Hand-over after visiting two contract machine shops.

Both index small parts by hand on milling tables and lose time at every angle. They want a programmable rotary indexer for 5C collets: it turns the work to any angle, without end stops, and the operator opens and shuts the collet with one hand movement. We expect 1,200 a year. Works cost must stay under 2,500 dollars, motor included.

**Given**
- 5C collets: 31.75 mm body, 10° a side, 1.238-20 draw thread, 3.2 mm keyway. 27 mm bar must pass right through.
- Chucks on a 2 3/16-10 nose.
- Centre height 101.6 mm within 0.03, to suit their tailstocks.
- Tables with 5/8 in T-slots and 1/2 in bolts. The head is also used standing on its back, spindle upright.
- The servo that their controls drive: 200 V, 600 W, 1.9 Nm steady, 6.7 Nm peak; 60 mm flange, 50 mm spigot, four holes on 70 mm, 14 x 30 mm shaft.

**Targets**
- 70 Nm peak at the spindle; 300 degrees a second.
- Run-out at the collet seat 0.015 mm at most.
- Collet opening 0.3 mm on diameter. 5 kN of draw for no more than 150 N at the hand, and it stays shut when let go.
- Wear in the drive can be taken up on site.
- At most 225 mm along the table's slots, 440 mm across them and 240 mm high, handles included, cables apart. One person carries it: 26 kg at most.
- Working two-thirds of the time in a 35 °C shop, under flood coolant. Wiring spaces to IP65; earthing to IEC 60204-1.

We turn, mill (five-axis too), grind, cut gears, harden and assemble in house. Foundries, forges, die casters, moulders, sheet-metal, extrusion, stamping and plating firms are all within a day's drive.

# The design

**What the speed leaves for the torque**

The motor is given, so I start there. 600 W at 1.9 Nm is 316 rad/s, or 3,015 rpm. The spindle must reach 300 degrees a second, which is 50 rpm, so the ratio can't exceed 60. I take 60:1.

A 20:1 planetary box would have the torque too, but the cut could drive it back, and in line with the spindle it would block the 27 mm bar. A single-start worm and a 60-tooth wheel give the ratio in one stage. Module 1.25 and a 20 mm worm make the wheel's pitch diameter 75.1 mm, the centres 47.6 mm and the lead angle 3.6°.

I reckon the train at 81 Nm. The tooth force is 81,000 / 37.6 = 2.15 kN, which is also the worm's thrust. With friction of 0.1 the worm needs 2,150 x 10 mm x tan(3.6° + 5.9°) = 3.6 Nm, well inside 6.7 Nm. The steady 1.9 Nm gives about 43 Nm. At full current the motor could overload the wheel, so the control must limit it.

The worm holds against the cut while friction stays above about 0.06. Vibration can bring it lower, and then motor current holds. I fit no brake.

The wheel is aluminium bronze, throated so that its teeth bear along lines. The worm is nitrided 31CrMoV9: we have no thread grinder, and nitriding distorts little enough for polishing to finish the flanks. Our hobber can't sink a hob into a throated wheel, so the five-axis mill cuts it, for an estimated 170 dollars more. A 16 x 7 x 20 key carries the torque: 81,000 / 26 = 3.1 kN on a flank 3.4 mm deep, or 45 MPa.

**Where the motor can go**

The worm lies under the spindle, crosswise, where it is always in the oil. Above the wheel it would get only what the wheel carries up, unless the chamber were filled over the spindle. The motor sits in line with it on the left. Folded back behind the body on a belt, its 60 mm would bring the depth from 202 to 262 mm, against 225. In line, the head is 413 mm wide with the lever open.

**The spindle in its casting**

Two angular contact bearings of 65 x 100 mm would leave 7 mm of wall in the 114 mm boss and no place for the cover's screws. A precision pair would also take a large bite out of the 2,500 dollars. At 50 rpm a 62 mm journal slides at only 0.16 m/s, so the nitrided spindle runs directly in the grey iron body, in a 1:20 taper 57.5 mm long with 0.008 mm of play. Lapping 0.1 mm off the bronze thrust washer takes up 0.005 mm. A ground fitting ring between wheel and spindle shoulder sets the end play to 0.01 mm.

The body is sand cast, stress-relieved, milled and bored, and its taper and thrust faces are ground. It needs draft, 2.5 mm of machining stock and a cored closer window. Iron is heavy, but 26 kg allows it.

**Taking up wear without losing the motor's line**

The worm and its bearings sit in a steel sleeve whose outside is 0.8 mm off the worm's axis. Turning it 12° moves the worm 0.8 x sin 12° = 0.17 mm into mesh. A motor bolted rigidly to the body would then be out of line, so its aluminium mount centres on a pilot turned true with the worm. The mount's 5.5 mm holes let it follow. A bought jaw coupling joins the shafts.

Thrust one way goes through the double-row bearing into a solid shoulder and the body. The other way it passes through the cap's four M5 screws and the two cone-point screws that wedge the sleeve home, with about 1.1 kN along the worm's axis on each cone point. A sleeve that turns needs them, but their preload under reversing thrust must be worked out.

**A grip that stays shut**

An air cylinder would need a supply and more depth. Instead a lever slides a cam sleeve 9 mm, and the sleeve presses twelve 10 mm balls 2.2 mm inwards between a thrust ring and a 25° cone on the drawtube. That draws the tube 2.2 x tan 25° = 1.03 mm, which opens the collet 0.36 mm on diameter. The draw force closes on itself within the spindle and never loads the journal.

At 5 kN, with friction of 0.1, the balls need 5,000 x (tan 30.7° + 0.1) = 3.5 kN inwards. One even ramp over the stroke would lie at 13.7° and ask 1.2 kN of the sleeve. The hand, at mid-grip about 180 mm from the pivot against the rollers' 34 mm, would feel about 230 N. So the cam takes up slack at 35° and squeezes at 4°: 0.6 kN, or about 115 N at the hand. Past the crest the bore widens slightly, and the balls hold the sleeve shut.

The drawtube screws onto the collet by hand, and a detent in 36 flutes keeps the setting in steps of 1.27 / 36 = 0.035 mm. Tube, sleeve and thrust ring are case-hardened and ground. The fork is cast in ductile iron because of its arch and crank; grip and pivot bolts are turned from bar.

**Coolant, oil and wires**

The two running O-rings lie in fixed pieces and are squeezed only 8 %, to keep drag and wear low. The rear one runs on a stainless oil shield that also carries the homing magnet. About 0.06 litre of grade 220 oil fills the chamber, and a felt wick feeds the journal.

Motor enclosure, junction box and lid are sand cast in A356 and powder coated. Dies would cost tens of thousands of dollars, spread over only 1,200 sets a year. Gaskets are die cut. The enclosure breathes through an oil-repellent membrane vent. The supply earth lands on the box and runs on to the motor, and toothed washers bond the enclosure through its coat.

**Putting it together**

The empty worm sleeve goes into the body first, then the spindle from the front. Wheel, shield and nut follow from the rear. The worm screws into the wheel's throat with its fixed bearing on; its other bearing, seal and coupling hub are added from the motor side. The bearing cap goes on, and backlash is set and locked. Front cover, wick, switch, mount and motor come next, then enclosure and wiring. The closer slides in as one unit, the lever is bolted on, and carry bar and nose cap finish the head.

**Against the note**

- 70 Nm: not shown. Its 1.86 kN on one wheel tooth is 1,860 / (12 x 3.93 x 0.1) = 394 MPa by Lewis, above cast aluminium bronze's yield. Load sharing must be worked out or the wheel widened; tooth wear to be tested. A collet won't pass it all on: 5 kN on the 10° seat, at a friction of 0.1, grips a 25 mm bar to roughly 22 Nm. Full torque needs a chuck, and a screwed-on chuck can loosen in reverse. It could then drop with the work in it, so the nose has a 6.6 mm pocket, 3 mm deep in the thread's relief, for a 1/4-20 set screw through the chuck's back plate. At 81 Nm in reverse the screw takes 81,000 / 26 = 3.1 kN, or about 170 MPa in shear. The shop brings the pocket under the mill's spindle, screws the plate home and drills and taps it there; screw (not in the model yet) and instructions go in the box. The screw's clearance still lets a loosened chuck turn about half a degree; the pocket must fit closer.
- 300 degrees a second: 301 on paper, with no margin; the motor's data sheet must confirm 3,000 rpm.
- Endless turning: met; no stops, no wires.
- 27 mm bar: met; the narrowest bore is 30 mm.
- Collet, nose and motor interfaces: met; 31.76 mm bore, 10° seat, 3.05 mm key, both threads, 50.02 mm spigot seat, 70 mm hole circle.
- Centre height 101.6 mm: met as drawn; the 0.03 mm is to be measured.
- Run-out 0.015 mm: to be tested. A load that reverses can also tilt the spindle within its play, and the nose then moves about 0.02 mm, so the play must come down to 0.005 mm.
- Opening 0.3 mm: not sure: of the 0.36 mm, an estimated 0.04 mm goes into stretch under load and up to 0.01 mm into a detent step. The stretch must be calculated.
- Hand force 150 N: to be tested. Pivot and roller friction may bring my 115 N to about 130 N.
- Stays shut: to be tested.
- Wear taken up on site: met, 0.17 mm of worm movement, though the motor enclosure has to come off to reach the mount's screws.
- Size: met on the base; missed on its back, where the pin holes set the 413 mm along the slots and must move. Width is 413 mm with the lever open, and its swing adds nothing; depth is 202 mm, and height 217 mm with locating pins and carry bar.
- 26 kg: met, 23 kg.
- T-slots and bolts: met on the base. On its back the head has pin holes but only one bolt slot, so a strap clamp must hold the foot. On a straight neck the open grip would then all but touch the table and crush fingers, so the fork is cranked to hold it 25.5 mm clear; 25 mm is the least gap for a finger. The crank can only begin outside the body, so the 22 mm of neck beside the body still come closer to the table, down to 2 mm. As the lever shuts, the crank also passes the body's side at 5 mm. A hand on the grip is clear of both places, but a stray finger isn't: both need a guard, and the instructions must warn of them. Whether enough oil still reaches the wick with the spindle upright is to be tested.
- Duty at 35 °C: to be tested; the closed enclosure keeps the motor's heat in. Up to 375 W from the worm joins it and could close the journal's play: a heat balance comes first.
- IP65: to be tested. The sintered weep plug under the coupling is the doubtful spot: it isn't watertight, and needs a membrane.
- Earthing: missed; the box's earth screw takes two protective conductors, where IEC 60204-1 allows one. It needs a second screw, then testing.
- 2,500 dollars: not costed. The milled wheel is the first item to attack.

design.py (build123d, millimetres) builds the pieces and their assembly, and ends with product, the parts list, where each made piece names the folder of its shop programs. Its other words: bodies: what moves as one, the first standing still; joins: how the copies of a body hold; joints: a tree, each at 0 in the pose drawn; holds_by: the pair that keeps a setting, or hand, or load; stops: copies that meet at the end of a range; couples: gears, screws, belts and cables; followers: pushed along until they touch; springs: their two ends; order: each copy with the way it comes from, and how far; show: about six seconds of the product at work; stands: false if it is held, hung or bolted down; mounted: what a wall, door or bench holds; pushed: stays until it is moved on; carries: the load of its use; yearly: how many are made in a year; spec: the ratings, loads, sizes and flows of such a product; harnesses: wires and cables with their ends, holds and runs, cut to length; fills: oil, gas, sand, potting or vacuum in a vessel, not drawn. Part 1 of 2:

FILE: design.py
"""Programmable 5C rotary indexer: a servo turns a 60:1 worm drive, and a lever shuts the collet."""
from collections import namedtuple
from math import asin, cos, degrees, hypot, pi, radians, sin, sqrt, tan

from build123d import *

# A station (_S) is a distance ahead of the rear face, which is y = 0.

# Threads: major diameter, pitch, tap drill
Thread = namedtuple("Thread", "d pitch drill")
UNF_10, UNC_1_4 = Thread(4.83, 0.794, 4.1), Thread(6.35, 1.27, 5.1)
UNC_3_8, UNF_1_2 = Thread(9.53, 1.588, 8), Thread(12.7, 1.27, 11.5)
NPT_1_8 = Thread(10.2, 0.941, 8.7)  # 1/8-27 without its taper
M3, M4, M5 = Thread(3, 0.5, 2.5), Thread(4, 0.7, 3.3), Thread(5, 0.8, 4.2)  # metric for 90 degree countersinks
SENSOR_THREAD, GLAND_THREAD, WORM_THREAD = Thread(8, 1, 7), Thread(12, 1.5, 10.5), Thread(12, 1, 11)
NUT_THREAD = Thread(50, 1.5, 48.4)
NOSE_THREAD = Thread(55.56, 2.54, 52.9)  # 2 3/16-10 chuck nose
COLLET_THREAD = Thread(31.45, 1.27, 30)  # 5C draw thread, 1.238-20
CLEAR_10, CLEAR_1_4 = 5.5, 6.8
Groove = namedtuple("Groove", "d z width")

# Body
HEIGHT, LEFT, RIGHT, DECK, TOP = 101.6, -66.5, 58, 165, 198
FRONT_S, BOSS_S, BOSS_D, LUG_S = 140.8, 148.5, 114, 18
STOCK, DRAFT = 2.5, 1
JOURNAL_D, JOURNAL_TAPER, CHAMBER_D, CHAMBER_S = 62, 1 / 20, 80, 91
LEAD_IN, LEAD_IN_ANGLE = 1.5, 30  # where a seal enters a bore
FINGER_ROOM_D, FINGER_ROOM_S = 108, 14  # round the handwheel
WALL_S, LEDGE_S, WINDOW_X, FLOOR, WINDOW_HALF = 48, 38, -48, 33, 46.5
POCKET_W, POCKET_Z, POCKET_H, POCKET_S = 82, 17, 23, 114
SLOT_W, FOOT_SLOT_S, LUG_SLOT_Z = 13.3, (13, 126), 184  # for 1/2 in table bolts
PIN_D, PIN_PROUD, PIN_SEAT_D, PIN_DEPTH, PIN_PITCH = 15.87, 8.9, 12.7, 11, 76.2  # for a 5/8 in T-slot
PIN_SHANK_D = PIN_SEAT_D + 0.03
OILWAY_D, OILWAY_CIRCLE, WICK_D = 6, 70.5, 6.5
GLASS_D, GLASS_X, WELL_D, WELL_X = 25.4, 49, 18, 31
AIRWAY_D, AIRWAY_X, AIRWAY_RISE = 5, 23, 6.3  # vents the top of the well
NOTCH_D, NOTCH_Z = 16, 157.5
BAR_X, BAR_S, BAR_SIZE, BAR_PITCH, BAR_SINK, BAR_CHAMFER = -5, 105.5, (120, 21, 10), 104, (12, 6.5), 1
PLATE_AT, PLATE_SIZE, PLATE_PITCH, PLATE_R, PLATE_HOLE = (18, -56.5, DECK), (68.5, 65.5, 0.8), (62, 59), 3, 2.8
RIVET_PILOT = (2.2, 7)

# Spindle
COLLET_D, MOUTH_D, COLLET_ANGLE, COLLET_KEY_S = 31.76, 37.3, 10, 140  # 5C seat
NOSE_S, COLLAR_S, COLLAR_D = 201.4, 172, 71
CHUCK_LOCK_S, CHUCK_LOCK_D, CHUCK_LOCK_FLOOR = 179.5, 6.6, 23  # for a set screw through the chuck's back plate
TAIL_S, TAIL_D, SEAT_S, SEAT_D, SEAT_PRESS = 41, 44, 63, 52, 0.015
FIT, JOURNAL_FIT, END_PLAY, FITTING_T, WASHER_T = 0.04, 0.008, 0.01, 2, 2
HUB_S, FLANGE_S = CHAMBER_S - END_PLAY, BOSS_S + WASHER_T
SHOULDER_S = HUB_S + FITTING_T
TAPER_S = NOSE_S - (MOUTH_D - COLLET_D) / 2 / tan(radians(COLLET_ANGLE))
KEY_S, KEY_SIZE, KEY_FLOOR = 80.5, (20, 16, 7), 21.3  # DIN 6885-3 low key for a hollow 52 shaft
KEYSEAT, PAWL_SLOT, PAWL_FLOOR = (24, KEY_SIZE[1], 2), (16, 8, 3.5), 22.3  # length, width, corner
COVER_D, COVER_CIRCLE, SPACER_T, COVER_T, COVER_SINK = 106, 92, 11, 11.5, (11, 7.4)
CAP_D, CAP_L, KNURL_D, KNURL_L = 69, 29, 74, 13
NUT_S, NUT_D, NUT_T, NUT_CIRCLE, SPANNER_D = 54, 66, 8.5, 58, 4.1
NUT_HOLES, PAWL_T, PAWL_W = 12, 1.5, 7.4
SHIELD_D, SHIELD_LAND, SHIELD_NOSE_D, SHIELD_BORE = 79.6, (48.5, 56), 77.6, SEAT_D + 0.05
MAGNET_S, MAGNET, MAGNET_SEAT = 62, (5, 2), (5.1, 2.2)
FACE_GLAND_D, FACE_GLAND_W, FACE_GLAND_DEPTH = 80.8, 2.5, 1.35
NUT_RELIEF, NOSE_RELIEF, BORE_GROOVE = Groove(47.6, SEAT_S - 3, 3), Groove(52, 176, 5), Groove(54.8, 65, 2.5)
ROTARY_DEPTH, ROTARY_W = 2.4, 3  # rotary glands lie in the fixed piece and squeeze a 2.62 cord by 8%
COVER_GROOVE = Groove(COLLAR_D + 2 * ROTARY_DEPTH, 4, ROTARY_W)
SHIELD_GROOVE = Groove(SHIELD_D + 2 * ROTARY_DEPTH, 50.8, ROTARY_W)

# Worm drive
MODULE, TEETH, PRESSURE_ANGLE, BACKLASH = 1.25, 60, 14.5, 0.03
WORM_S, WORM_PD, WORM_L, GEAR_W, GEAR_D, GEAR_HUB_D = 76, 20, 30, 12, 79, 70
HELIX = degrees(asin(MODULE / WORM_PD))
GEAR_PD = MODULE * TEETH / cos(radians(HELIX))
LEAD, CENTRES = pi * GEAR_PD / TEETH, (GEAR_PD + WORM_PD) / 2
WORM_Z, GEAR_S = HEIGHT - CENTRES, WORM_S - GEAR_W / 2
WORM_D, WORM_ROOT, HOB_R = WORM_PD + 2 * MODULE, WORM_PD - 2.5 * MODULE, WORM_PD / 2 + 1.4 * MODULE
ROOT_GAP = LEAD / 2 - 2.5 * MODULE * tan(radians(PRESSURE_ANGLE))
KEYWAY_R = KEY_FLOOR + KEY_SIZE[2] + 0.2
SHAFT_D, SHANK_D, BEARING_D, THRUST_W, RADIAL_W = 12, 16.5, 32, 15.9, 10  # bearings 3201 and 6201
WORM_ENDS, RADIAL_X, THRUST_X, FLAT_L, FLAT_DEPTH = (-56, 53.5), -35, 30, 9, 1
TIGHT_D, SLIP_D = SHAFT_D + 0.01, SHAFT_D - 0.01
WORM_RELIEF, CENTRE_HOLE, CENTRE_DEPTH = Groove(10.6, 43.5, 2), 3, 2.6
ECCENTRIC, HOUSING_D, HEAD_D, HOUSING_ENDS, HEAD_X, DRAIN_D = 0.8, 42, 60.3, (-71, 55), 38, 6
NARROW_D, STEP_X, STEP_L = 40.5, -33, 3  # the leading O-ring passes the gear chamber without touching
SHOULDER_D, COUPLING_ROOM_D, PILOT_D, ACCESS_D, SEAL_W = 27, 33, 38, 10, 7
LOCK_NECK_D, LOCK_FLANK_X, LOCK_X, LOCK_L, LOCK_TIP = 53.6, 43, 46.3, 12.7, 1.5  # cone points wedge the head home
WINDOW_D, WINDOW_RISE = 70, 38  # clears gear and shield while the housing turns 12 degrees either way
HOUSING_GROOVES = [Groove(NARROW_D - 2.8, -42.5, 2.5), Groove(HOUSING_D - 2.8, 33, 2.5)]
SNAP_GROOVE, PILOT = Groove(33.7, RADIAL_X - 1.8, 1.3), Groove(PILOT_D - FIT, HOUSING_ENDS[0], 5)
SEAL_X = SNAP_GROOVE.z - SEAL_W
END_CAP_X, END_CAP_FLOOR, END_CAP_CIRCLE, END_CAP_GROOVE = 60.5, 55.5, 42, Groove(29.2, 49.5, 2.5)
END_CAP_TOP, END_CAP_SOCKET = END_CAP_X + 6, (8, 5)
MOUNT_D, MOUNT_L, MOUNT_CIRCLE, MOUNT_TURN = 83, 32.5, 74, 20  # a key reaches the screws beside the motor
MOTOR_W, MOTOR_L, MOTOR_FLANGE = 60, 107.5, 6
MOTOR_SPIGOT, MOTOR_CIRCLE, MOTOR_SHAFT = 50, 70, (14, 30)  # servo 60 flange
MOTOR_X = LEFT - MOUNT_L
HUB_D, HUB_L, HUB_GAP = 30, 11, 13  # jaw coupling 30 x 35
ACCESS_X = WORM_ENDS[0] + HUB_L / 2

# Lever and closer, drawn open
PIVOT_X, PIVOT_S, PIVOT_D, PIVOT_SEAT, PIVOT_SINK_D = -32, 36.5, 9.53, 61.3, 20
FORK_ARM, FORK_ANGLE, DOWEL_ANGLE, SWING = 34, 19, 22, 16
HEEL_AT, HEEL_W, HEEL_X, STOP_FACE = (-12, 24), 16, -49.5, (104, 12, 24)  # the open stop; length, width, depth
ROLLER_D, ROLLER_BORE, ROLLER_L, ROLLER_PLAY = 12, 8.05, 4.8, 0.3
FORK_IN, FORK_OUT, FORK_W, BUSH_D, BUSH_L, DOWEL_D, DOWEL_SEAT = 38, 45, 21, 12.7, 6.35, 8, 7.98
PIVOT_HEAD, PIVOT_SOCKET = (19, 7.5), (9.6, 4)
PIVOT_SHOULDER, PIVOT_TIP = FORK_OUT + 0.25 - PIVOT_SEAT, FORK_IN + 0.5 - PIVOT_SEAT
GRIP_X, GRIP_S, GRIP_L, GRIP_D, NECK_D, STUD_L = 94, 36.5, 105, 22, 18, 16
CRANK_AT = Vector(98, 25.5, 0)  # from the pivot; the crank holds the open grip 25 clear of a table behind the head
CRANK = [(95, 34.5), (95, 16), (102, -10, 6), (128.5, -10), (128.5, 10), (112, 10, 5), (102, 34.5, 5)]
STUD_RELIEF, PIVOT_RELIEF = Groove(7.4, -3, 3), Groove(11, -2, 2)
DOWEL_AT = (FORK_ARM * cos(radians(DOWEL_ANGLE)), FORK_ARM * sin(radians(DOWEL_ANGLE)))
STROKE = DOWEL_AT[1] - FORK_ARM * sin(radians(DOWEL_ANGLE - SWING)) - ROLLER_PLAY / 2
BALLS, BALL_D, BALL_S, BALL_R, BALL_TRAVEL, WEDGE = 12, 10, 25, 25.4, 2.2, 25
SLOPE = tan(radians(WEDGE))
DRAW = BALL_TRAVEL * SLOPE
SLEEVE_D, SLEEVE_S, SLEEVE_L = 72, 13, 19
SLEEVE_MOUTH = 2 * BALL_R + BALL_D
SLEEVE_LAND = SLEEVE_MOUTH - 2 * BALL_TRAVEL
TAKE_UP, SQUEEZE, SQUEEZE_RISE = 35, 4, 0.25  # a steep slope takes up the slack, a flat one grips
OVER_CENTRE = 0.12  # the bore widens behind the crest, so the balls keep the sleeve shut
RAMP_S = BALL_S - BALL_D / 2 * tan(radians(TAKE_UP / 2))
KNEE_S = RAMP_S - (BALL_TRAVEL - SQUEEZE_RISE) / tan(radians(TAKE_UP))
RAMP = [(SLEEVE_LAND + OVER_CENTRE, SLEEVE_S + 0.5), (SLEEVE_LAND, KNEE_S - SQUEEZE_RISE / tan(radians(SQUEEZE))),
        (SLEEVE_LAND + 2 * SQUEEZE_RISE, KNEE_S), (SLEEVE_MOUTH, RAMP_S)]
FORK_GROOVE = Groove(64.8, PIVOT_S - DOWEL_AT[1] - (ROLLER_D + ROLLER_PLAY) / 2, ROLLER_D + ROLLER_PLAY)
TUBE_D, TUBE_ENDS, WHEEL_D, WHEEL_S = 36, (3, 133), 60, SLEEVE_S - 1  # shut, it stays 2 inside the rear face
CONE = [(d, BALL_S - BALL_D / 2 / cos(radians(WEDGE)) + (BALL_R - d / 2) * SLOPE) for d in (SLEEVE_LAND - 0.2, TUBE_D)]
CLIP_GROOVE, COLLET_RELIEF = Groove(34.4, 38.5, 1.4), Groove(31.8, 110, 3)
RACE_S, RING_S, RING_D, SPRING_S = BALL_S + BALL_D / 2, 50.5, 70, 33.5
TUBE_BORE, BORE_STEP_S = TUBE_D + 0.2, TUBE_ENDS[1] + 2
RING_BOSS_D, GUIDE_S, STOP_S = SLEEVE_MOUTH - 0.08, RAMP_S + STROKE + 0.3, SLEEVE_S + SLEEVE_L + STROKE
CAGE_D, CAGE_BORE, CAGE_S, BALL_SLOT = 55, 43, BALL_S - 1, BALL_D + 0.2
FLUTES, FLUTE_D, FLUTE_ENDS, FLUTE_DEPTH = 36, 4, (44, 48.5), 0.5  # a click is 0.035 of draw
DETENT_S, DETENT_D, DETENT_HOLE, DETENT_L, DETENT_R = 45, 4, 4.3, 7, TUBE_D / 2 - FLUTE_DEPTH
RING_SCREW_TURN, DOG_HOLE = 30, 3.2
Spring = namedtuple("Spring", "wire outer active_coils free_length fitted_length")
DETENT_SPRING, WICK_SPRING = Spring(0.6, 3.8, 5, 7.3, 5.6), Spring(0.4, 6, 7, 16, 11)

# Motor enclosure, from the foot of its flange
CASE_AT, CASE_L, CASE_WALL, CASE_DRAFT, CASE_FLANGE = Vector(LEFT - 1.4, -78, 0), 146, 5, 2, 10
CASE = [(33, 2, 8), (57, 26, 8), (57, 108, 8), (33, 135, 8)]
CASE_ROOM = [(31, 7, 8), (52, 28, 8), (52, 106, 8), (34, 126, 8)]
CASE_RIM = [(57.5, 1, 4), (57.5, 134, 6)]
CASE_SCREWS = [(y, z) for y in (-50, 50) for z in (8, 128)]
PAD_Z, PAD_L, PAD_W, WIRE_HOLE_D = 134.2, 92, 64, 26
CASE_GASKET_T, BOX_GASKET_T, BOX_GAP = 2, 1, 0.85
VENT_AT, VENT_WAY = Vector(-66, 48.5, 114), Vector(0, -27, -24).normalized()

# Junction box, from the middle of its four screws
BOX_AT, BOX_H, BOX_FLOOR, BOX_PITCH = Vector(-126, CASE_AT.Y, PAD_Z + BOX_GAP), 17, 6, 47
BOX = [(36, 32.5, 4), (-31, 32.5, 4), (-57, 21, 3)]
BOX_ROOM = [(23, 17, 3), (17, 17, 2.5), (17, 27, 4), (-17, 27, 4), (-17, 17, 4), (-37, 17, 4)]
LID_SCREWS, GLAND_X, GLAND_PITCH, GLAND_Z, GLAND_L = [(-43, 0), (29, 0)], -55, 20, 9, 15
GLAND_H, CONDUIT_SOCKET = 22, (19, 13, 12)  # outside, bore, length
EARTH_AT, EARTH_WASHER = (8, 20.5, BOX_FLOOR), (8, 4.3, 0.5)

X, Y, Z = Vector(1, 0, 0), Vector(0, 1, 0), Vector(0, 0, 1)
ON_BASE = (Align.CENTER, Align.CENTER, Align.MIN)
SPINDLE = Plane((0, 0, HEIGHT), x_dir=X, z_dir=-Y).location
WORM = Plane((0, -WORM_S, WORM_Z), x_dir=Y, z_dir=X).location
BASE = Pos(Z=PIN_PROUD)  # the locating pins reach below the base
LEVER = Pos(PIVOT_X, -PIVOT_S, HEIGHT)


def bolt_circle(d, count, z=0, start=0, frame=Location()):
    return [(frame * Rot(Z=start + 360 * k / count) * Pos(d / 2, 0, z)).position for k in range(count)]


def journal_d(station):
    return JOURNAL_D - (BOSS_S - station) * JOURNAL_TAPER


def corners(width, depth, at=(0, 0, 0)):
    return [Vector(at) + place.position for place in GridLocations(width, depth, 2, 2).local_locations]


# Tapped holes: mouths, the way in, thread, length of thread, length drilled
Tapped = namedtuple("Tapped", "places way thread length depth")
HOUSING_Y = -WORM_S - ECCENTRIC
BODY_TAPS = {
    "cover": Tapped(bolt_circle(COVER_CIRCLE, 6, BOSS_S, 0, SPINDLE), Y, UNC_1_4, 11.5, 14),
    "bar": Tapped([(BAR_X + k * BAR_PITCH / 2, -BAR_S, TOP) for k in (-1, 1)], -Z, UNC_1_4, 12, 15),
    "lug": Tapped([(x, -LUG_S / 2, TOP) for x in (-17.5, 17.5)], -Z, UNC_1_4, 12, 15),
    "fill": Tapped([(0, -124, DECK)], -Z, NPT_1_8, 9, 27.5),
    "key access": Tapped([(0, -COLLET_KEY_S, NOTCH_Z)], -Z, NPT_1_8, 9, 28),
    "drain": Tapped([(0, HOUSING_Y, 0)], Z, NPT_1_8, 11, 35),
    "wick": Tapped([(LEFT, -118, HEIGHT)], X, NPT_1_8, 10, 12),
    "upper pivot": Tapped([(PIVOT_X, -PIVOT_S, HEIGHT + PIVOT_SEAT)], -Z, UNF_1_2, 18.5, 21),
    "lower pivot": Tapped([(PIVOT_X, -PIVOT_S, HEIGHT - PIVOT_SEAT)], Z, UNF_1_2, 18.5, 21),
    "rear lock": Tapped([(LOCK_X, -LEDGE_S, WORM_Z)], -Y, UNC_1_4, 12, 14.5),
    "front lock": Tapped([(LOCK_X, -122, WORM_Z)], Y, UNC_1_4, 18, 20.5),
    "coupling access": Tapped([(ACCESS_X, -WORM_S, 0)], Z, UNC_1_4, 9, 35),
    "sensor": Tapped([(LEFT, -MAGNET_S, HEIGHT)], X, SENSOR_THREAD, 31, 33),
    "mount": Tapped(bolt_circle(MOUNT_CIRCLE, 4, LEFT, MOUNT_TURN, WORM), X, UNF_10, 13.5, 15.5),
    "enclosure": Tapped([(LEFT, CASE_AT.Y + y, z) for y, z in CASE_SCREWS], X, UNF_10, 12.5, 14.5),
}
PINS = [(0, -31.8 - k * PIN_PITCH, 0) for k in (0, 1)]
REAR_PINS = [(31.8 - k * PIN_PITCH, 0, 19.05) for k in (0, 1)]
OILWAYS = [bolt_circle(OILWAY_CIRCLE, 1, BOSS_S, angle, SPINDLE)[0] for angle in (16, 50, 90, 180)]
GLASS_AT = Vector(RIGHT, -118, 120)
RIVETS = corners(*PLATE_PITCH, PLATE_AT)
BAR_HOLES = [(k * BAR_PITCH / 2, 0, BAR_SIZE[2]) for k in (-1, 1)]
COLLET_KEY_TAP = Tapped([(JOURNAL_D / 2, 0, COLLET_KEY_S)], -X, UNF_10, 17, 18.5)
NUT_TAPS = Tapped(bolt_circle(NUT_CIRCLE, NUT_HOLES), Z, M3, NUT_T + 1, NUT_T + 2)
SPANNER_HOLES = bolt_circle(NUT_CIRCLE, 2, start=105)
DETENT_TAP = Tapped([(RING_D / 2, 0, DETENT_S)], -X, UNF_10, 6.5, 14.5)
RING_SCREW_WAY = X.rotate(Axis.Z, RING_SCREW_TURN)
RING_TAP = Tapped([RING_SCREW_WAY * RING_D / 2 + Z * DETENT_S], -RING_SCREW_WAY, UNF_10, 15, 17)
DOG_AT = RING_SCREW_WAY * TAIL_D / 2 + Z * DETENT_S
MOUNT_HOLES = bolt_circle(MOUNT_CIRCLE, 4, start=MOUNT_TURN)
HOUSING_TAPS = Tapped(bolt_circle(END_CAP_CIRCLE, 4, HOUSING_ENDS[1], 45), -Z, M5, 8.5, 10.5)
MOTOR_TAPS = Tapped(bolt_circle(MOTOR_CIRCLE, 4, start=45), Z, UNF_10, 12, 14.5)
HUB_TAP = Tapped([(HUB_D / 2, 0, -HUB_L / 2)], -X, M4, 10.5, 11)
PAD_AT = Vector(BOX_AT.X - CASE_AT.X, 0, PAD_Z)
PAD_TAPS = Tapped(corners(BOX_PITCH, BOX_PITCH, PAD_AT), -Z, UNF_10, 14, 16)
VENT_TAP = Tapped([VENT_AT - VENT_WAY * 0.2], VENT_WAY, UNC_1_4, 8.5, 11)
LID_TAPS = Tapped([(x, y, BOX_H) for x, y in LID_SCREWS], -Z, M4, 9, 11)
GLAND_TAPS = Tapped([(GLAND_X, k * GLAND_PITCH / 2, GLAND_Z) for k in (1, -1)], X, GLAND_THREAD, GLAND_L + 2.5, 21)
EARTH_TAP = Tapped([EARTH_AT], -Z, M4, 7.5, 9)
NECK_END = Vector(GRIP_X - PIVOT_X, PIVOT_S - GRIP_S, 0)
GRIP_TAP = Tapped([NECK_END], -X, UNC_3_8, STUD_L + 2.5, STUD_L + 5.5)


# ---- Features

def outline(points, plane=Plane.XY):
    """A sketch through corners (u, v) or (u, v, radius)."""
    with BuildSketch(plane) as sketch:
        with BuildLine():
            Polyline([p[:2] for p in points], close=True)
        make_face()
        for u, v, radius in (p for p in points if len(p) == 3):
            fillet(sketch.vertices().sort_by_distance((u, v, 0))[0], radius)
    return sketch.sketch


def both_sides(half):
    return half + [(-u, v, r) for u, v, r in reversed(half)]


def both_edges(half):
    return half + [(u, -v, r) for u, v, r in reversed(half)]


def drafted(points, origin, across, way, length, angle, mode=Mode.ADD):
    """An outline, u along across, drawn along way with draft."""
    with BuildPart() as prism:
        with BuildSketch():
            add(outline(points))
        extrude(amount=length, taper=angle)
    add(Plane(origin, across, way) * prism.part, mode=mode)


def turned(*points, plane=Plane.XZ):
    """Revolves a half section through corners (diameter, z) or (diameter, z, chamfer)."""
    with BuildSketch(plane) as section:
        add(outline([(p[0] / 2, p[1]) for p in points]))
        for d, z, size in (p for p in points if len(p) == 3):
            chamfer(section.vertices().sort_by_distance((d / 2, z, 0))[0], size)
    revolve(section.sketch, Axis(plane.origin, plane.y_dir))


def ring(outer, bore, length, at=(0, 0, 0), mode=Mode.ADD):
    with BuildSketch(Plane(at)) as section:
        Circle(outer / 2)
        Circle(bore / 2, mode=Mode.SUBTRACT)
    extrude(section.sketch, length, mode=mode)


def grooves(*cuts, x=0):
    for cut in cuts:
        ring(cut.d + 10, cut.d, cut.width, (x, 0, cut.z), Mode.SUBTRACT)


def holes(places, way, d, depth, mode=Mode.SUBTRACT):
    with Locations([Plane(place, z_dir=way) for place in places]):
        Cylinder(d / 2, depth, align=ON_BASE, mode=mode)


def recess(cut):
    holes([(0, 0, cut.z)], Z, cut.d, cut.width)


def lead_in(place, way, d):
    with Locations(Plane(place, z_dir=way)):
        Cone(d / 2 + LEAD_IN * tan(radians(LEAD_IN_ANGLE)), d / 2, LEAD_IN, align=ON_BASE, mode=Mode.SUBTRACT)


def tapped(*taps):
    for tap in taps:
        (d, _, core), length, depth = tap[2:]
        with BuildPart() as hole:
            turned((0, 0), (d, 0), (d, length), (core, length), (core, depth), (0, depth + 0.18 * core))
        with Locations([Plane(place, z_dir=tap.way) for place in tap.places]):
            add(hole.part, mode=Mode.SUBTRACT)


def sink_sizes(thread):
    """Clearance hole and countersink for an ISO 10642 head."""
    return thread.d + 0.4, 2.24 * thread.d


def countersunk(places, thread):
    clear, sink = sink_sizes(thread)
    with Locations(places):
        CounterSinkHole(clear / 2, sink / 2, counter_sink_angle=90)


def hexagon(flats, z, length, mode=Mode.SUBTRACT):
    with BuildSketch(Plane.XY.offset(z)) as section:
        RegularPolygon(flats / 2, 6, major_radius=False)
    extrude(section.sketch, length, mode=mode)


def socket(z, flats, deep):
    holes([(0, 0, z)], -Z, flats, deep + 0.5)
    hexagon(flats, z, -deep)


# ---- Body and fittings

def body_blank():
    """The outside as cast, parted at the spindle's axis."""
    left, rear, high = LEFT - STOCK - 2, STOCK + 2, TOP + 5
    with BuildPart() as blank:
        plan = [(left, rear, 3), (left, -FRONT_S, 10), (RIGHT, -FRONT_S, 5), (RIGHT, rear, 3)]
        drafted(plan, Z * HEIGHT, X, Z, HEIGHT + STOCK, DRAFT)
        mirror(about=Plane.XY.offset(HEIGHT))
        split(bisect_by=Plane.XY.offset(TOP + STOCK), keep=Keep.BOTTOM)
        # The deck lies between the lug and the posts of the carry bar, and ahead of the posts
        back, front = -BAR_S + BAR_SIZE[1] / 2, -BAR_S - BAR_SIZE[1] / 2
        for step in ([(-LUG_S, high), (-LUG_S - 1, DECK, 3), (back + 1, DECK, 3), (back, high)],
                     [(front, high), (front - 1, DECK, 3), (-BOSS_S, DECK), (-BOSS_S, high)]):
            extrude(outline(step, Plane.YZ), 80, both=True, mode=Mode.SUBTRACT)
        gap = [(-48, high), (-47, DECK, 4), (38.5, DECK, 4), (39.5, high)]
        extrude(outline(gap, Plane.XZ.offset(BAR_S)), 20, both=True, mode=Mode.SUBTRACT)
        deck = blank.edges().filter_by_position(Axis.Z, DECK - 0.1, DECK + 0.1)
        fillet(deck.filter_by(Axis.Y).group_by(Axis.X)[-1], 2.5)
        for shoulder in ([(23, high), (62, DECK - 1), (62, high)], [(-25, high), (-72, DECK - 1), (-72, high)]):
            extrude(outline(shoulder, Plane.XZ), LUG_S + 5, both=True, mode=Mode.SUBTRACT)
        boss = [(0, -FRONT_S + 6), (BOSS_D / 2, -FRONT_S + 6), (BOSS_D / 2 - 0.5, -BOSS_S + 2.5, 3),
                (BOSS_D / 2 - 5, -BOSS_S - STOCK), (0, -BOSS_S - STOCK - 2)]
        revolve(outline(boss, Plane.XY.offset(HEIGHT)), Axis((0, 0, HEIGHT), Y))
    return blank.part


def body_rooms():
    """What the core leaves open: the closer's window and the pocket over the front bolt slot."""
    roof, ledge, out = HEIGHT + WINDOW_HALF, HEIGHT - WINDOW_HALF, 10
    with BuildPart() as rooms:
        for x0, x1, sill in ((WINDOW_X, -17, [(-WALL_S, ledge, 3), (-22, ledge, 3), (-22, FLOOR, 3)]),
                             (-17, 35, [(-WALL_S, ledge, 3), (-LEDGE_S, ledge, 3), (-LEDGE_S, FLOOR, 3)]),
                             (35, RIGHT + out, [(-WALL_S, 74, 5), (-LEDGE_S, 59.5, 5), (-LEDGE_S, FLOOR, 3)])):
            section = [(out, roof), (-WALL_S, roof, 3), *sill, (out, FLOOR)]
            extrude(outline(section, Plane.YZ.offset(x0)), x1 - x0, dir=X)
        holes([(0, out, HEIGHT)], -Y, FINGER_ROOM_D, FINGER_ROOM_S + out, Mode.ADD)
        with BuildSketch(Plane.XZ.offset(POCKET_S)), Locations((0, POCKET_Z + POCKET_H / 2)):
            RectangleRounded(POCKET_W, POCKET_H, 5)
        extrude(amount=BOSS_S - POCKET_S)
    return rooms.part


def make_body():
    with BuildPart() as body:
        add(body_blank())
        with Locations((LEFT, -BOSS_S, 0)):
            Box(RIGHT + 1 - LEFT, BOSS_S, TOP, align=Align.MIN, mode=Mode.INTERSECT)
        add(body_rooms(), mode=Mode.SUBTRACT)
        # Tapered journal, gear chamber and the worm's stepped cross bore
        with Locations(SPINDLE * Pos(Z=CHAMBER_S)):
            Cone(journal_d(CHAMBER_S) / 2, JOURNAL_D / 2, BOSS_S - CHAMBER_S, align=ON_BASE, mode=Mode.SUBTRACT)
        holes([(0, -CHAMBER_S, HEIGHT)], Y, CHAMBER_D, CHAMBER_S)
        holes([(0, -SHIELD_GROOVE.z, HEIGHT)], -Y, SHIELD_GROOVE.d, SHIELD_GROOVE.width)
        for d, floor in (NARROW_D, LEFT), (HOUSING_D, STEP_X), (HEAD_D, HEAD_X):
            holes([(RIGHT, HOUSING_Y, WORM_Z)], -X, d, RIGHT - floor)
        with Locations(Plane((STEP_X, HOUSING_Y, WORM_Z), z_dir=-X)):
            Cone(HOUSING_D / 2, NARROW_D / 2, STEP_L, align=ON_BASE, mode=Mode.SUBTRACT)
        lead_in((HEAD_X, HOUSING_Y, WORM_Z), -X, HOUSING_D)
        # The face that the fork's heels stop on
        with BuildSketch(Plane(SPINDLE)), Locations((HEEL_X + STOP_FACE[1] / 2, 0)):
            SlotOverall(*STOP_FACE[:2], rotation=90)
        extrude(amount=STOP_FACE[2], mode=Mode.SUBTRACT)
        with BuildSketch(Plane(SPINDLE).offset(BOSS_S)):
            Circle((FACE_GLAND_D + FACE_GLAND_W) / 2)
            Circle((FACE_GLAND_D - FACE_GLAND_W) / 2, mode=Mode.SUBTRACT)
        extrude(amount=-FACE_GLAND_DEPTH, mode=Mode.SUBTRACT)
        # Bolt slots
        for station, way, height in zip(FOOT_SLOT_S, (1, -1), (FLOOR, POCKET_Z)):
            with BuildSketch():
                SlotCenterPoint((0, 20 * way - station), (0, -station), SLOT_W)
            extrude(amount=height, mode=Mode.SUBTRACT)
        with BuildSketch(Plane.XZ):
            SlotCenterPoint((0, TOP), (0, LUG_SLOT_Z), SLOT_W)
        extrude(amount=LUG_S + 2, mode=Mode.SUBTRACT)
        holes(PINS, Z, PIN_SEAT_D, PIN_DEPTH)
        holes(REAR_PINS, -Y, PIN_SEAT_D, PIN_DEPTH)
        # Oilways join the chamber to the bottom and top of the sight glass, the filler and the wick
        holes(OILWAYS, Y, OILWAY_D, BOSS_S - CHAMBER_S)
        holes([GLASS_AT], -X, GLASS_D, RIGHT - GLASS_X)
        holes([GLASS_AT], -X, WELL_D, RIGHT - WELL_X)
        holes([GLASS_AT + Z * AIRWAY_RISE], -X, AIRWAY_D, RIGHT - AIRWAY_X)
        holes(BODY_TAPS["front lock"].places, -Y, CLEAR_1_4, FRONT_S)
        holes(BODY_TAPS["wick"].places, X, WICK_D, -LEFT)
        holes(BODY_TAPS["key access"].places, Z, NOTCH_D, DECK - NOTCH_Z)
        for tap in BODY_TAPS["upper pivot"], BODY_TAPS["lower pivot"]:
            holes(tap.places, -tap.way, PIVOT_SINK_D, HEIGHT - PIVOT_SEAT)
        holes(RIVETS, -Z, *RIVET_PILOT)
        tapped(*BODY_TAPS.values())
    return body.part


def make_locating_pin():
    shank, length = PIN_SHANK_D, PIN_DEPTH - 2
    with BuildPart() as pin:
        turned((0, -PIN_PROUD), (PIN_D, -PIN_PROUD, 1), (PIN_D, 0), (shank, 0), (shank, length, 0.6), (0, length))
    return pin.part


def make_carry_bar():
    with BuildPart() as bar:
        Box(*BAR_SIZE, align=ON_BASE)
        fillet(bar.edges().filter_by(Axis.Z), 1.5)
        chamfer(bar.edges().group_by(Axis.Z)[-1], BAR_CHAMFER)
        with Locations(BAR_HOLES):
            CounterBoreHole(CLEAR_1_4 / 2, BAR_SINK[0] / 2, BAR_SINK[1])
    return bar.part


def make_nameplate():
    with BuildPart() as plate:
        with BuildSketch():
            RectangleRounded(*PLATE_SIZE[:2], PLATE_R)
            with GridLocations(*PLATE_PITCH, 2, 2):
                Circle(PLATE_HOLE / 2, mode=Mode.SUBTRACT)
        extrude(amount=PLATE_SIZE[2])
    return plate.part


# ---- Spindle

def make_spindle():
    bore, step, seat = TUBE_BORE, BORE_STEP_S, SEAT_D + SEAT_PRESS
    with BuildPart() as spindle:
        turned((bore, TAIL_S, 0.5), (TAIL_D - FIT, TAIL_S, 0.5), (TAIL_D - FIT, RING_S), (NUT_THREAD.d, RING_S, 1),
               (NUT_THREAD.d, SEAT_S), (seat, SEAT_S, 0.8), (seat, SHOULDER_S),
               *[(journal_d(station) - JOURNAL_FIT, station) for station in (SHOULDER_S, FLANGE_S)],
               (COLLAR_D, FLANGE_S, 0.5), (COLLAR_D, COLLAR_S, 0.8), (NOSE_THREAD.d, COLLAR_S),
               (NOSE_THREAD.d, NOSE_S, 1), (MOUTH_D, NOSE_S), (COLLET_D, TAPER_S), (COLLET_D, step), (bore, step))
        grooves(NUT_RELIEF, NOSE_RELIEF)
        for floor, station, size in (KEY_FLOOR, KEY_S, KEYSEAT), (PAWL_FLOOR, RING_S, PAWL_SLOT):
            with BuildSketch(Plane.YZ.offset(floor)), Locations((0, station)):
                RectangleRounded(*size, rotation=90)
            extrude(amount=KEY_SIZE[2], mode=Mode.SUBTRACT)
        holes([(0, 0, DETENT_S)], X, DETENT_HOLE, TAIL_D)
        holes([DOG_AT], -RING_SCREW_WAY, DOG_HOLE, TAIL_D / 2)
        holes([(COLLAR_D / 2, 0, CHUCK_LOCK_S)], -X, CHUCK_LOCK_D, COLLAR_D / 2 - CHUCK_LOCK_FLOOR)
        tapped(COLLET_KEY_TAP)
    return spindle.part


def make_nose_cap():
    with BuildPart() as cap:
        turned((57.5, 0), (KNURL_D, 0, 0.8), (KNURL_D, KNURL_L, 0.8), (CAP_D, KNURL_L), (CAP_D, CAP_L, 1),
               (57.5, CAP_L), (57.5, CAP_L - 3), (NOSE_THREAD.d, CAP_L - 3), (NOSE_THREAD.d, 6), (57.5, 6))
    return cap.part


def make_spindle_spacer():
    with BuildPart() as spacer:
        turned((COLLAR_D + 4, 0), (COVER_D, 0, 0.5), (COVER_D, SPACER_T, 0.5), (COLLAR_D + 4, SPACER_T))
        ring(FACE_GLAND_D + FACE_GLAND_W, FACE_GLAND_D - FACE_GLAND_W, -FACE_GLAND_DEPTH, (0, 0, SPACER_T), Mode.SUBTRACT)
        with PolarLocations(COVER_CIRCLE / 2, 6):
            Hole(CLEAR_1_4 / 2)
    return spacer.part


def make_spindle_cover():
    with BuildPart() as cover:
        turned((COLLAR_D + 0.3, 0, 0.5), (COVER_D, 0, 0.5), (COVER_D, COVER_T, 1.2), (COLLAR_D + 0.3, COVER_T, 0.5))
        recess(COVER_GROOVE)
        with Locations(bolt_circle(COVER_CIRCLE, 6, COVER_T)):
            CounterBoreHole(CLEAR_1_4 / 2, COVER_SINK[0] / 2, COVER_SINK[1])
    return cover.part


def hob_flank(reach, z, side):
    """The hob's flank in the wheel's plane z, at a reach from its axis: the place along that axis, and the slope."""
    radius, slope, pitch = hypot(reach, z), tan(radians(PRESSURE_ANGLE)), LEAD / 2 / pi
    along = side * (LEAD / 4 + BACKLASH / 2 - (radius - WORM_PD / 2) * slope) + pitch * asin(z / radius)
    return along, side * slope * reach / radius + pitch * z / radius ** 2


def wheel_flank(reach, z, side):
    """The point of the wheel's tooth that this point of the hob generates."""
    along, slope = hob_flank(reach, z, side)
    touch = (reach - WORM_PD / 2) / slope
    return Vector(CENTRES - reach, touch).rotate(Axis.Z, degrees((along - touch) / (GEAR_PD / 2)))


def gear_blank():
    length = HUB_S - GEAR_S
    with BuildPart() as blank:
        turned((SEAT_D, 0, 0.5), (GEAR_D, 0), (GEAR_D, GEAR_W), (GEAR_HUB_D, GEAR_W), (GEAR_HUB_D, length, 0.3),
               (SEAT_D, length, 0.5))
        with Locations((0, 0, GEAR_W / 2)):
            Torus(CENTRES, WORM_PD / 2 - MODULE, mode=Mode.SUBTRACT)
    return blank.part


def make_worm_gear():
    """A throated wheel with round roots: its flanks are those of a sunk hob, and bear on the worm along lines."""
    top = WORM_ROOT / 2
    with BuildPart() as gap:
        for z in (k * (GEAR_W + 0.4) / 4 for k in range(-2, 3)):
            tip, root = (sqrt(radius ** 2 - z ** 2) for radius in (WORM_D / 2, HOB_R))
            with BuildSketch(Plane.XY.offset(GEAR_W / 2 + z)):
                with BuildLine():
                    left, right = ([wheel_flank(reach, z, side) for reach in (tip, (tip + top) / 2, top)] for side in (1, -1))
                    ThreePointArc(left[0], (CENTRES - root, hob_flank(root, z, 0)[0]), right[0])
                    ThreePointArc(*right)
                    Line(right[2], left[2])
                    ThreePointArc(*reversed(left))
                make_face()
        loft()
    with BuildPart() as gear:
        add(gear_blank())
        Box(KEYWAY_R, KEY_SIZE[1], HUB_S - GEAR_S, align=(Align.MIN, Align.CENTER, Align.MIN), mode=Mode.SUBTRACT)
        with PolarLocations(0, TEETH):
            add(gap.part, mode=Mode.SUBTRACT)
    return gear.part


def make_thrust_washer():
    """Lapped to suit at assembly: 0.1 off it lets the taper in and takes 0.005 off the journal's play"""
    return make_ring(COLLAR_D, JOURNAL_D + 0.5, WASHER_T)


def make_fitting_ring():
    """Ground to suit at assembly: its thickness sets the spindle's end play"""
    outer = round(journal_d(CHAMBER_S) - 0.6, 1)
    with BuildPart() as fitting:
        turned((SEAT_D + 0.1, 0), (outer, 0), (outer, FITTING_T, 0.2), (SEAT_D + 0.1, FITTING_T, 0.6))
    return fitting.part


def make_oil_shield():
    """Its ground rim runs in the body's O-ring; stainless, as it is wet with coolant and carries the home magnet."""
    (rear, front), floor = SHIELD_LAND, NUT_S + NUT_T
    with BuildPart() as shield:
        turned((RING_D + 2, rear), (SHIELD_D, rear, 0.3), (SHIELD_D, front), (SHIELD_NOSE_D, front + 2.5),
               (SHIELD_NOSE_D, GEAR_S - 3.5, 0.5), (NUT_D, GEAR_S - 3.5), (NUT_D, GEAR_S), (SHIELD_BORE, GEAR_S, 0.5),
               (SHIELD_BORE, floor), (NUT_D + 2, floor), (NUT_D + 2, RING_S + 1), (RING_D + 2, RING_S + 1))
        recess(BORE_GROOVE)
        holes([(-SHIELD_NOSE_D / 2, 0, MAGNET_S)], X, *MAGNET_SEAT)
    return shield.part


def make_spindle_nut():
    with BuildPart() as nut:
        turned((NUT_THREAD.d, 0), (NUT_D, 0, 0.5), (NUT_D, NUT_T, 0.5), (NUT_THREAD.d, NUT_T))
        holes(SPANNER_HOLES, Z, SPANNER_D, NUT_T)
        tapped(NUT_TAPS)
    return nut.part


def make_locking_pawl():
    """Its tongue lies in the spindle's slot, and its arc reaches a hole wherever the nut comes tight"""
    with BuildLine() as arc:
        CenterArc((0, 0), NUT_CIRCLE / 2, -180 / NUT_HOLES, 360 / NUT_HOLES)
    with BuildPart() as pawl:
        with BuildSketch():
            SlotArc(arc.edge(), PAWL_W)
            with Locations((PAWL_FLOOR + 0.3, 0)):
                Rectangle(4, PAWL_SLOT[1] - 0.3, align=(Align.MIN, Align.CENTER))
            SlotArc(arc.edge(), M3.d + 0.4, mode=Mode.SUBTRACT)
        extrude(amount=PAWL_T)
    return pawl.part


# ---- Worm drive

def worm_blank():
    (start, end), half = WORM_ENDS, WORM_L / 2
    with BuildPart() as blank:
        turned((0, start + CENTRE_DEPTH), (CENTRE_HOLE, start), (SLIP_D, start, 0.8), (SLIP_D, RADIAL_X),
               (TIGHT_D, RADIAL_X), (TIGHT_D, RADIAL_X + RADIAL_W), (SHANK_D, RADIAL_X + RADIAL_W), (SHANK_D, -half),
               (WORM_D, -half, 2), (WORM_D, half, 2), (SHANK_D, half), (SHANK_D, THRUST_X), (TIGHT_D, THRUST_X),
               (TIGHT_D, WORM_RELIEF.z), (WORM_THREAD.d, WORM_RELIEF.z), (WORM_THREAD.d, end, 0.7),
               (CENTRE_HOLE, end), (0, end - CENTRE_DEPTH))
    return blank.part


def make_worm_shaft():
    root, out = WORM_ROOT / 2, WORM_D / 2 + 0.3
    wide = ROOT_GAP / 2 + (out - root) * tan(radians(PRESSURE_ANGLE))
    with BuildPart() as one_turn:
        with BuildLine() as path:
            Helix(LEAD, LEAD, WORM_PD / 2)
        gap = outline([(root, -ROOT_GAP / 2), (out, -wide), (out, wide), (root, ROOT_GAP / 2)], Plane.XZ)
        sweep(gap, path.line, is_frenet=True)
    with BuildPart() as worm:
        add(worm_blank())
        grooves(WORM_RELIEF)
        with Locations((FLAT_DEPTH - SHAFT_D, 0, WORM_ENDS[0])):
            Box(SHAFT_D, SHAFT_D, FLAT_L, align=ON_BASE, mode=Mode.SUBTRACT)
        for turn in range(-4, 5):
            with Locations((0, 0, (turn - 0.5) * LEAD)):
                add(one_turn.part, mode=Mode.SUBTRACT)
    return worm.part


def housing_blank():
    """The outside about its own axis, before pilot and bore are cut off centre."""
    (start, end), narrow, sleeve, head = HOUSING_ENDS, NARROW_D - FIT, HOUSING_D - FIT, HEAD_D - 0.3
    with BuildPart() as blank:
        turned((0, start), (narrow, start, 0.3), (narrow, STEP_X), (sleeve, STEP_X + 1), (sleeve, HEAD_X), (head, HEAD_X, 0.5),
               (head, LOCK_FLANK_X), (LOCK_NECK_D, LOCK_FLANK_X + (head - LOCK_NECK_D) / 2), (LOCK_NECK_D, end, 0.5),
               (0, end), plane=Plane.XZ.shift_origin((-ECCENTRIC, 0, 0)))
        grooves(*HOUSING_GROOVES, x=-ECCENTRIC)
    return blank.part


def make_worm_housing():
    """Turning it in the body sets the backlash; its pilot keeps the motor's mount in line with the worm."""
    (start, end), mouth = HOUSING_ENDS, BEARING_D + 1.2
    with BuildPart() as bore:
        turned((0, start), (COUPLING_ROOM_D, start), (COUPLING_ROOM_D, SEAL_X - LEAD_IN), (BEARING_D, SEAL_X),
               (BEARING_D, RADIAL_X + RADIAL_W + 1), (SHOULDER_D, RADIAL_X + RADIAL_W + 1), (SHOULDER_D, THRUST_X),
               (BEARING_D, THRUST_X), (BEARING_D, end - LEAD_IN), (mouth, end), (0, end))
    with BuildPart() as housing:
        add(housing_blank())
        add(bore.part, mode=Mode.SUBTRACT)
        grooves(PILOT)
        recess(SNAP_GROOVE)
        holes([(-HOUSING_D, WINDOW_RISE, 0)], X, WINDOW_D, 2 * HOUSING_D)
        holes([(-ECCENTRIC, 0, 0)], -Y, DRAIN_D, HOUSING_D)
        holes([(0, 0, ACCESS_X)], -Y, ACCESS_D, HOUSING_D)
        tapped(HOUSING_TAPS)
    return housing.part


def make_bearing_cap():
    """Its flange stands off, so that the screws clamp the bearing to its shoulder. A key in its socket turns the housing."""
    nose, back, spigot = THRUST_X + THRUST_W, HOUSING_ENDS[1] + 0.3, BEARING_D - 0.06
    with BuildPart() as cap:
        turned((SHOULDER_D, nose), (spigot, nose, 0.6), (spigot, back), (58, back), (58, END_CAP_X, 0.6), (18, END_CAP_X),
               (18, END_CAP_TOP, 1), (0, END_CAP_TOP), (0, END_CAP_FLOOR), (SHOULDER_D, END_CAP_FLOOR))
        grooves(END_CAP_GROOVE)
        socket(END_CAP_TOP, *END_CAP_SOCKET)
        countersunk(bolt_circle(END_CAP_CIRCLE, 4, END_CAP_X, 45), M5)
    return cap.part


def make_motor_mount():
    with BuildPart() as mount:
        turned((MOTOR_SPIGOT + 0.02, 0, 0.4), (MOUNT_D, 0, 0.5), (MOUNT_D, MOUNT_L, 0.5), (PILOT_D, MOUNT_L, 0.5),
               (PILOT_D, 4), (MOTOR_SPIGOT + 0.02, 4))
        holes(MOUNT_HOLES, Z, CLEAR_10, MOUNT_L)
        tapped(MOTOR_TAPS)
    return mount.part


# ---- Enclosure and junction box

def enclosure_blank(stock=0):
    with BuildPart() as blank:
        drafted(both_sides(CASE), X * 0, -Y, -X, CASE_L, CASE_DRAFT)
        fillet(blank.edges().group_by(Axis.X)[0], 2.5)
        drafted(both_sides(CASE_RIM), X * stock, -Y, -X, CASE_FLANGE + stock, CASE_DRAFT)
        pad = [(PAD_W / 2 + 2, 124, 3), (PAD_W / 2 + 2, PAD_Z + 3.5, 3)]
        drafted(both_sides(pad), X * stock, -Y, -X, PAD_L + stock, DRAFT)
        drafted(both_sides(CASE_ROOM), X * STOCK, -Y, -X, CASE_L - CASE_WALL + STOCK, CASE_DRAFT, Mode.SUBTRACT)
        fillet(blank.edges().filter_by_position(Axis.X, CASE_WALL - CASE_L - 0.1, CASE_WALL - CASE_L + 0.1), 2.5)
    return blank.part


def make_motor_enclosure():
    with BuildPart() as case:
        add(enclosure_blank())
        split(bisect_by=Plane.XY.offset(PAD_Z), keep=Keep.BOTTOM)
        holes([PAD_AT], -Z, WIRE_HOLE_D, PAD_TAPS.depth)
        tapped(PAD_TAPS, VENT_TAP)
        holes([(0, y, z) for y, z in CASE_SCREWS], -X, CLEAR_10, CASE_FLANGE)
    return case.part


def make_enclosure_gasket():
    with BuildPart() as gasket:
        with BuildSketch():
            add(outline(both_sides(CASE_RIM)))
            add(outline(both_sides(CASE_ROOM)), mode=Mode.SUBTRACT)
            with Locations(CASE_SCREWS):
                Circle(CLEAR_10 / 2, mode=Mode.SUBTRACT)
        extrude(amount=CASE_GASKET_T)
    return gasket.part


def box_blank(stock=0, under=0):
    """Either half of the junction box, open side up."""
    rim = BOX_H + stock
    with BuildPart() as blank:
        drafted(both_edges(BOX), Z * rim, X, -Z, rim + under, 1.5)
        drafted(both_edges(BOX_ROOM), Z * rim, X, -Z, rim - BOX_FLOOR, CASE_DRAFT, Mode.SUBTRACT)
        fillet([e for z in (-under, BOX_FLOOR) for e in blank.edges().filter_by_position(Axis.Z, z - 0.1, z + 0.1)], 1.5)
    return blank.part


def make_junction_box():
    with BuildPart() as box:
        add(box_blank(under=STOCK))
        split(bisect_by=Plane.XY)
        split(bisect_by=Plane.YZ.offset(GLAND_X))
        Hole(WIRE_HOLE_D / 2)
        with GridLocations(BOX_PITCH, BOX_PITCH, 2, 2):
            Hole(CLEAR_10 / 2)
        tapped(LID_TAPS, GLAND_TAPS, EARTH_TAP)
    return box.part


def make_box_lid():
    with BuildPart() as lid:
        add(box_blank(), rotation=(180, 0, 0))
        with GridLocations(BOX_PITCH, BOX_PITCH, 2, 2):
            Hole(CLEAR_10 / 2)
        countersunk(LID_SCREWS, M4)
    return lid.part


def make_box_gasket():
    with BuildPart() as gasket:
        with BuildSketch():
            add(outline(both_edges(BOX[:2])))
            Circle(WIRE_HOLE_D / 2, mode=Mode.SUBTRACT)
            with GridLocations(BOX_PITCH, BOX_PITCH, 2, 2):
                Circle(CLEAR_10 / 2, mode=Mode.SUBTRACT)
        extrude(amount=BOX_GASKET_T)
    return gasket.part


def make_lid_gasket():
    with BuildPart() as gasket:
        with BuildSketch():
            add(outline(both_edges(BOX)))
            add(outline(both_edges(BOX_ROOM)), mode=Mode.SUBTRACT)
            with Locations(corners(BOX_PITCH, BOX_PITCH) + LID_SCREWS):
                Circle(CLEAR_10 / 2, mode=Mode.SUBTRACT)
        extrude(amount=BOX_GASKET_T)
    return gasket.part

# ---- Collet closer: the sleeve wedges the balls between the thrust ring and the drawtube's cone

def make_drawtube():
    (start, end), bore = TUBE_ENDS, COLLET_THREAD.drill
    with BuildPart() as flute:
        with BuildSketch(Plane.XZ):
            SlotCenterPoint((0, sum(FLUTE_ENDS) / 2), (0, FLUTE_ENDS[1]), FLUTE_D)
            split(bisect_by=Plane.YZ)
        revolve(axis=Axis.Z)
    with BuildPart() as tube:
        turned((bore, start), (WHEEL_D, start, 0.8), (WHEEL_D, WHEEL_S, 0.5), (CONE[0][0], WHEEL_S), *CONE,
               (TUBE_D, end, 0.5), (COLLET_THREAD.d, end), (COLLET_THREAD.d, COLLET_RELIEF.z), (bore, COLLET_RELIEF.z))
        grooves(CLIP_GROOVE)
        recess(COLLET_RELIEF)
        with PolarLocations(DETENT_R + FLUTE_D / 2, FLUTES):
            add(flute.part, mode=Mode.SUBTRACT)
    return tube.part


def make_cam_sleeve():
    front = SLEEVE_S + SLEEVE_L
    with BuildPart() as sleeve:
        turned((SLEEVE_LAND + 1.2, SLEEVE_S), (SLEEVE_D, SLEEVE_S, 1), (SLEEVE_D, front, 0.4),
               (SLEEVE_MOUTH, front, 0.3), *reversed(RAMP))
        grooves(FORK_GROOVE)
    return sleeve.part


def make_thrust_ring():
    boss, stop, bore = RING_BOSS_D, STOP_S, TUBE_BORE
    with BuildPart() as thrust:
        turned((CAGE_BORE, CAGE_S), (CAGE_D, CAGE_S, 0.5), (CAGE_D, RACE_S), (boss, GUIDE_S), (boss, stop),
               (RING_D, stop, 0.4), (RING_D, RING_S, 0.4), (TAIL_D, RING_S, 0.5), (TAIL_D, SPRING_S), (bore, SPRING_S),
               (bore, RACE_S), (CAGE_BORE, RACE_S))
        with BuildSketch(Plane.XY.offset(CAGE_S)), PolarLocations(CAGE_D / 2, BALLS):
            Rectangle(CAGE_D / 2, BALL_SLOT)
        extrude(amount=RACE_S - CAGE_S, mode=Mode.SUBTRACT)
        tapped(DETENT_TAP, RING_TAP)
    return thrust.part


def make_detent_pin(radius=DETENT_D / 2):
    with BuildPart() as pin:
        with Locations((0, 0, radius)):
            Sphere(radius)
            Cylinder(radius, DETENT_L - radius, align=ON_BASE)
    return pin.part


def fork_arch(radius):
    """The fork seen from behind: round about the spindle, with level arms to the pivots."""
    with BuildSketch(Plane.XZ) as arch:
        SlotCenterPoint((0, 0), (-PIVOT_X + 2, 0), 2 * radius)
    return arch.sketch


def fork_blank():
    """As cast, before the core opens the arch."""
    reach = CRANK_AT.Y / sin(radians(FORK_ANGLE))
    with BuildPart() as blank:
        with BuildSketch() as plan:
            with PolarLocations(reach / 2, 1, FORK_ANGLE):
                SlotCenterToCenter(reach, FORK_W)
            SlotCenterPoint(Vector(HEEL_AT) / 2, HEEL_AT, HEEL_W)
            fillet(plan.vertices().sort_by_distance((0, FORK_W / 2, 0))[0], 5)
        extrude(amount=FORK_OUT + 1, both=True, taper=1.5)
        extrude(fork_arch(FORK_OUT), 50, both=True, mode=Mode.INTERSECT)
        turned((0, -30), (NECK_D + 2, -30), (NECK_D + 2, -18), (NECK_D - 1, -6), (NECK_D - 1, 0), (0, 0),
               plane=Plane(CRANK_AT, x_dir=-Y, z_dir=Z))
        extrude(outline(CRANK), NECK_D / 2 + 0.5, both=True, taper=1.5)
    return blank.part


def make_lever_fork():
    with BuildPart() as fork:
        add(fork_blank())
        extrude(fork_arch(FORK_IN), 50, both=True, mode=Mode.SUBTRACT)
        split(bisect_by=Plane.YZ.offset(NECK_END.X), keep=Keep.BOTTOM)
        split(bisect_by=Plane.YZ.offset(HEEL_X - PIVOT_X))
        Hole(BUSH_D / 2)
        with Locations(DOWEL_AT):
            Hole(DOWEL_SEAT / 2)
        tapped(GRIP_TAP)
    return fork.part


def make_fork_roller():
    return make_ring(ROLLER_D, ROLLER_BORE, ROLLER_L)


def make_grip():
    with BuildPart() as grip:
        turned((0, CENTRE_DEPTH - STUD_L), (CENTRE_HOLE, -STUD_L), (UNC_3_8.d, -STUD_L, 1),
               (UNC_3_8.d, 0), (0, 0))
        handle = [(0, 0), (10.25, 0, 1.5), (10.25, 3.5, 2), (8.5, 6.5, 4), (GRIP_D / 2, GRIP_L - 2, 2.5), (0, GRIP_L)]
        revolve(outline(handle, Plane.XZ), Axis.Z)
        grooves(STUD_RELIEF)
    return grip.part


def make_pivot_bolt():
    (head, high), pin = PIVOT_HEAD, PIVOT_D - 0.06
    with BuildPart() as bolt:
        turned((0, PIVOT_TIP), (pin, PIVOT_TIP, 0.6), (pin, PIVOT_SHOULDER), (UNF_1_2.d, PIVOT_SHOULDER, 0.6),
               (UNF_1_2.d, 0), (head, 0), (head, high, 2), (0, high))
        grooves(PIVOT_RELIEF)
        socket(high, *PIVOT_SOCKET)
    return bolt.part


def make_spring(spring):
    return make_ring(spring.outer, spring.outer - 2 * spring.wire, spring.fitted_length)


# ---- Bought parts

def make_ring(outer, bore, length):
    with BuildPart() as part:
        ring(outer, bore, length)
    return part.part


def make_clip(outer, bore, length):
    with BuildPart() as clip:
        ring(outer, bore, length)
        with Locations((-outer / 2, 0)):
            Box(outer / 2, 6, 3 * length, mode=Mode.SUBTRACT)
    return clip.part


def make_rod(d, length):
    with BuildPart() as rod:
        Cylinder(d / 2, length, align=ON_BASE)
    return rod.part


def make_ball():
    with BuildPart() as ball:
        Sphere(BALL_D / 2)
    return ball.part


def make_o_ring(bore, cord):
    with BuildPart() as seal:
        Torus((bore + cord) / 2, cord / 2)
    return seal.part


def make_cap_screw(thread, length):
    head, flats = {M4: (7, 3), UNF_10: (7.9, 3.97), UNC_1_4: (9.5, 4.76)}[thread]
    with BuildPart() as screw:
        turned((0, -length), (thread.d, -length, 0.5), (thread.d, 0), (head, 0), (head, thread.d, 0.5), (0, thread.d))
        hexagon(flats, thread.d, -0.55 * thread.d)
    return screw.part
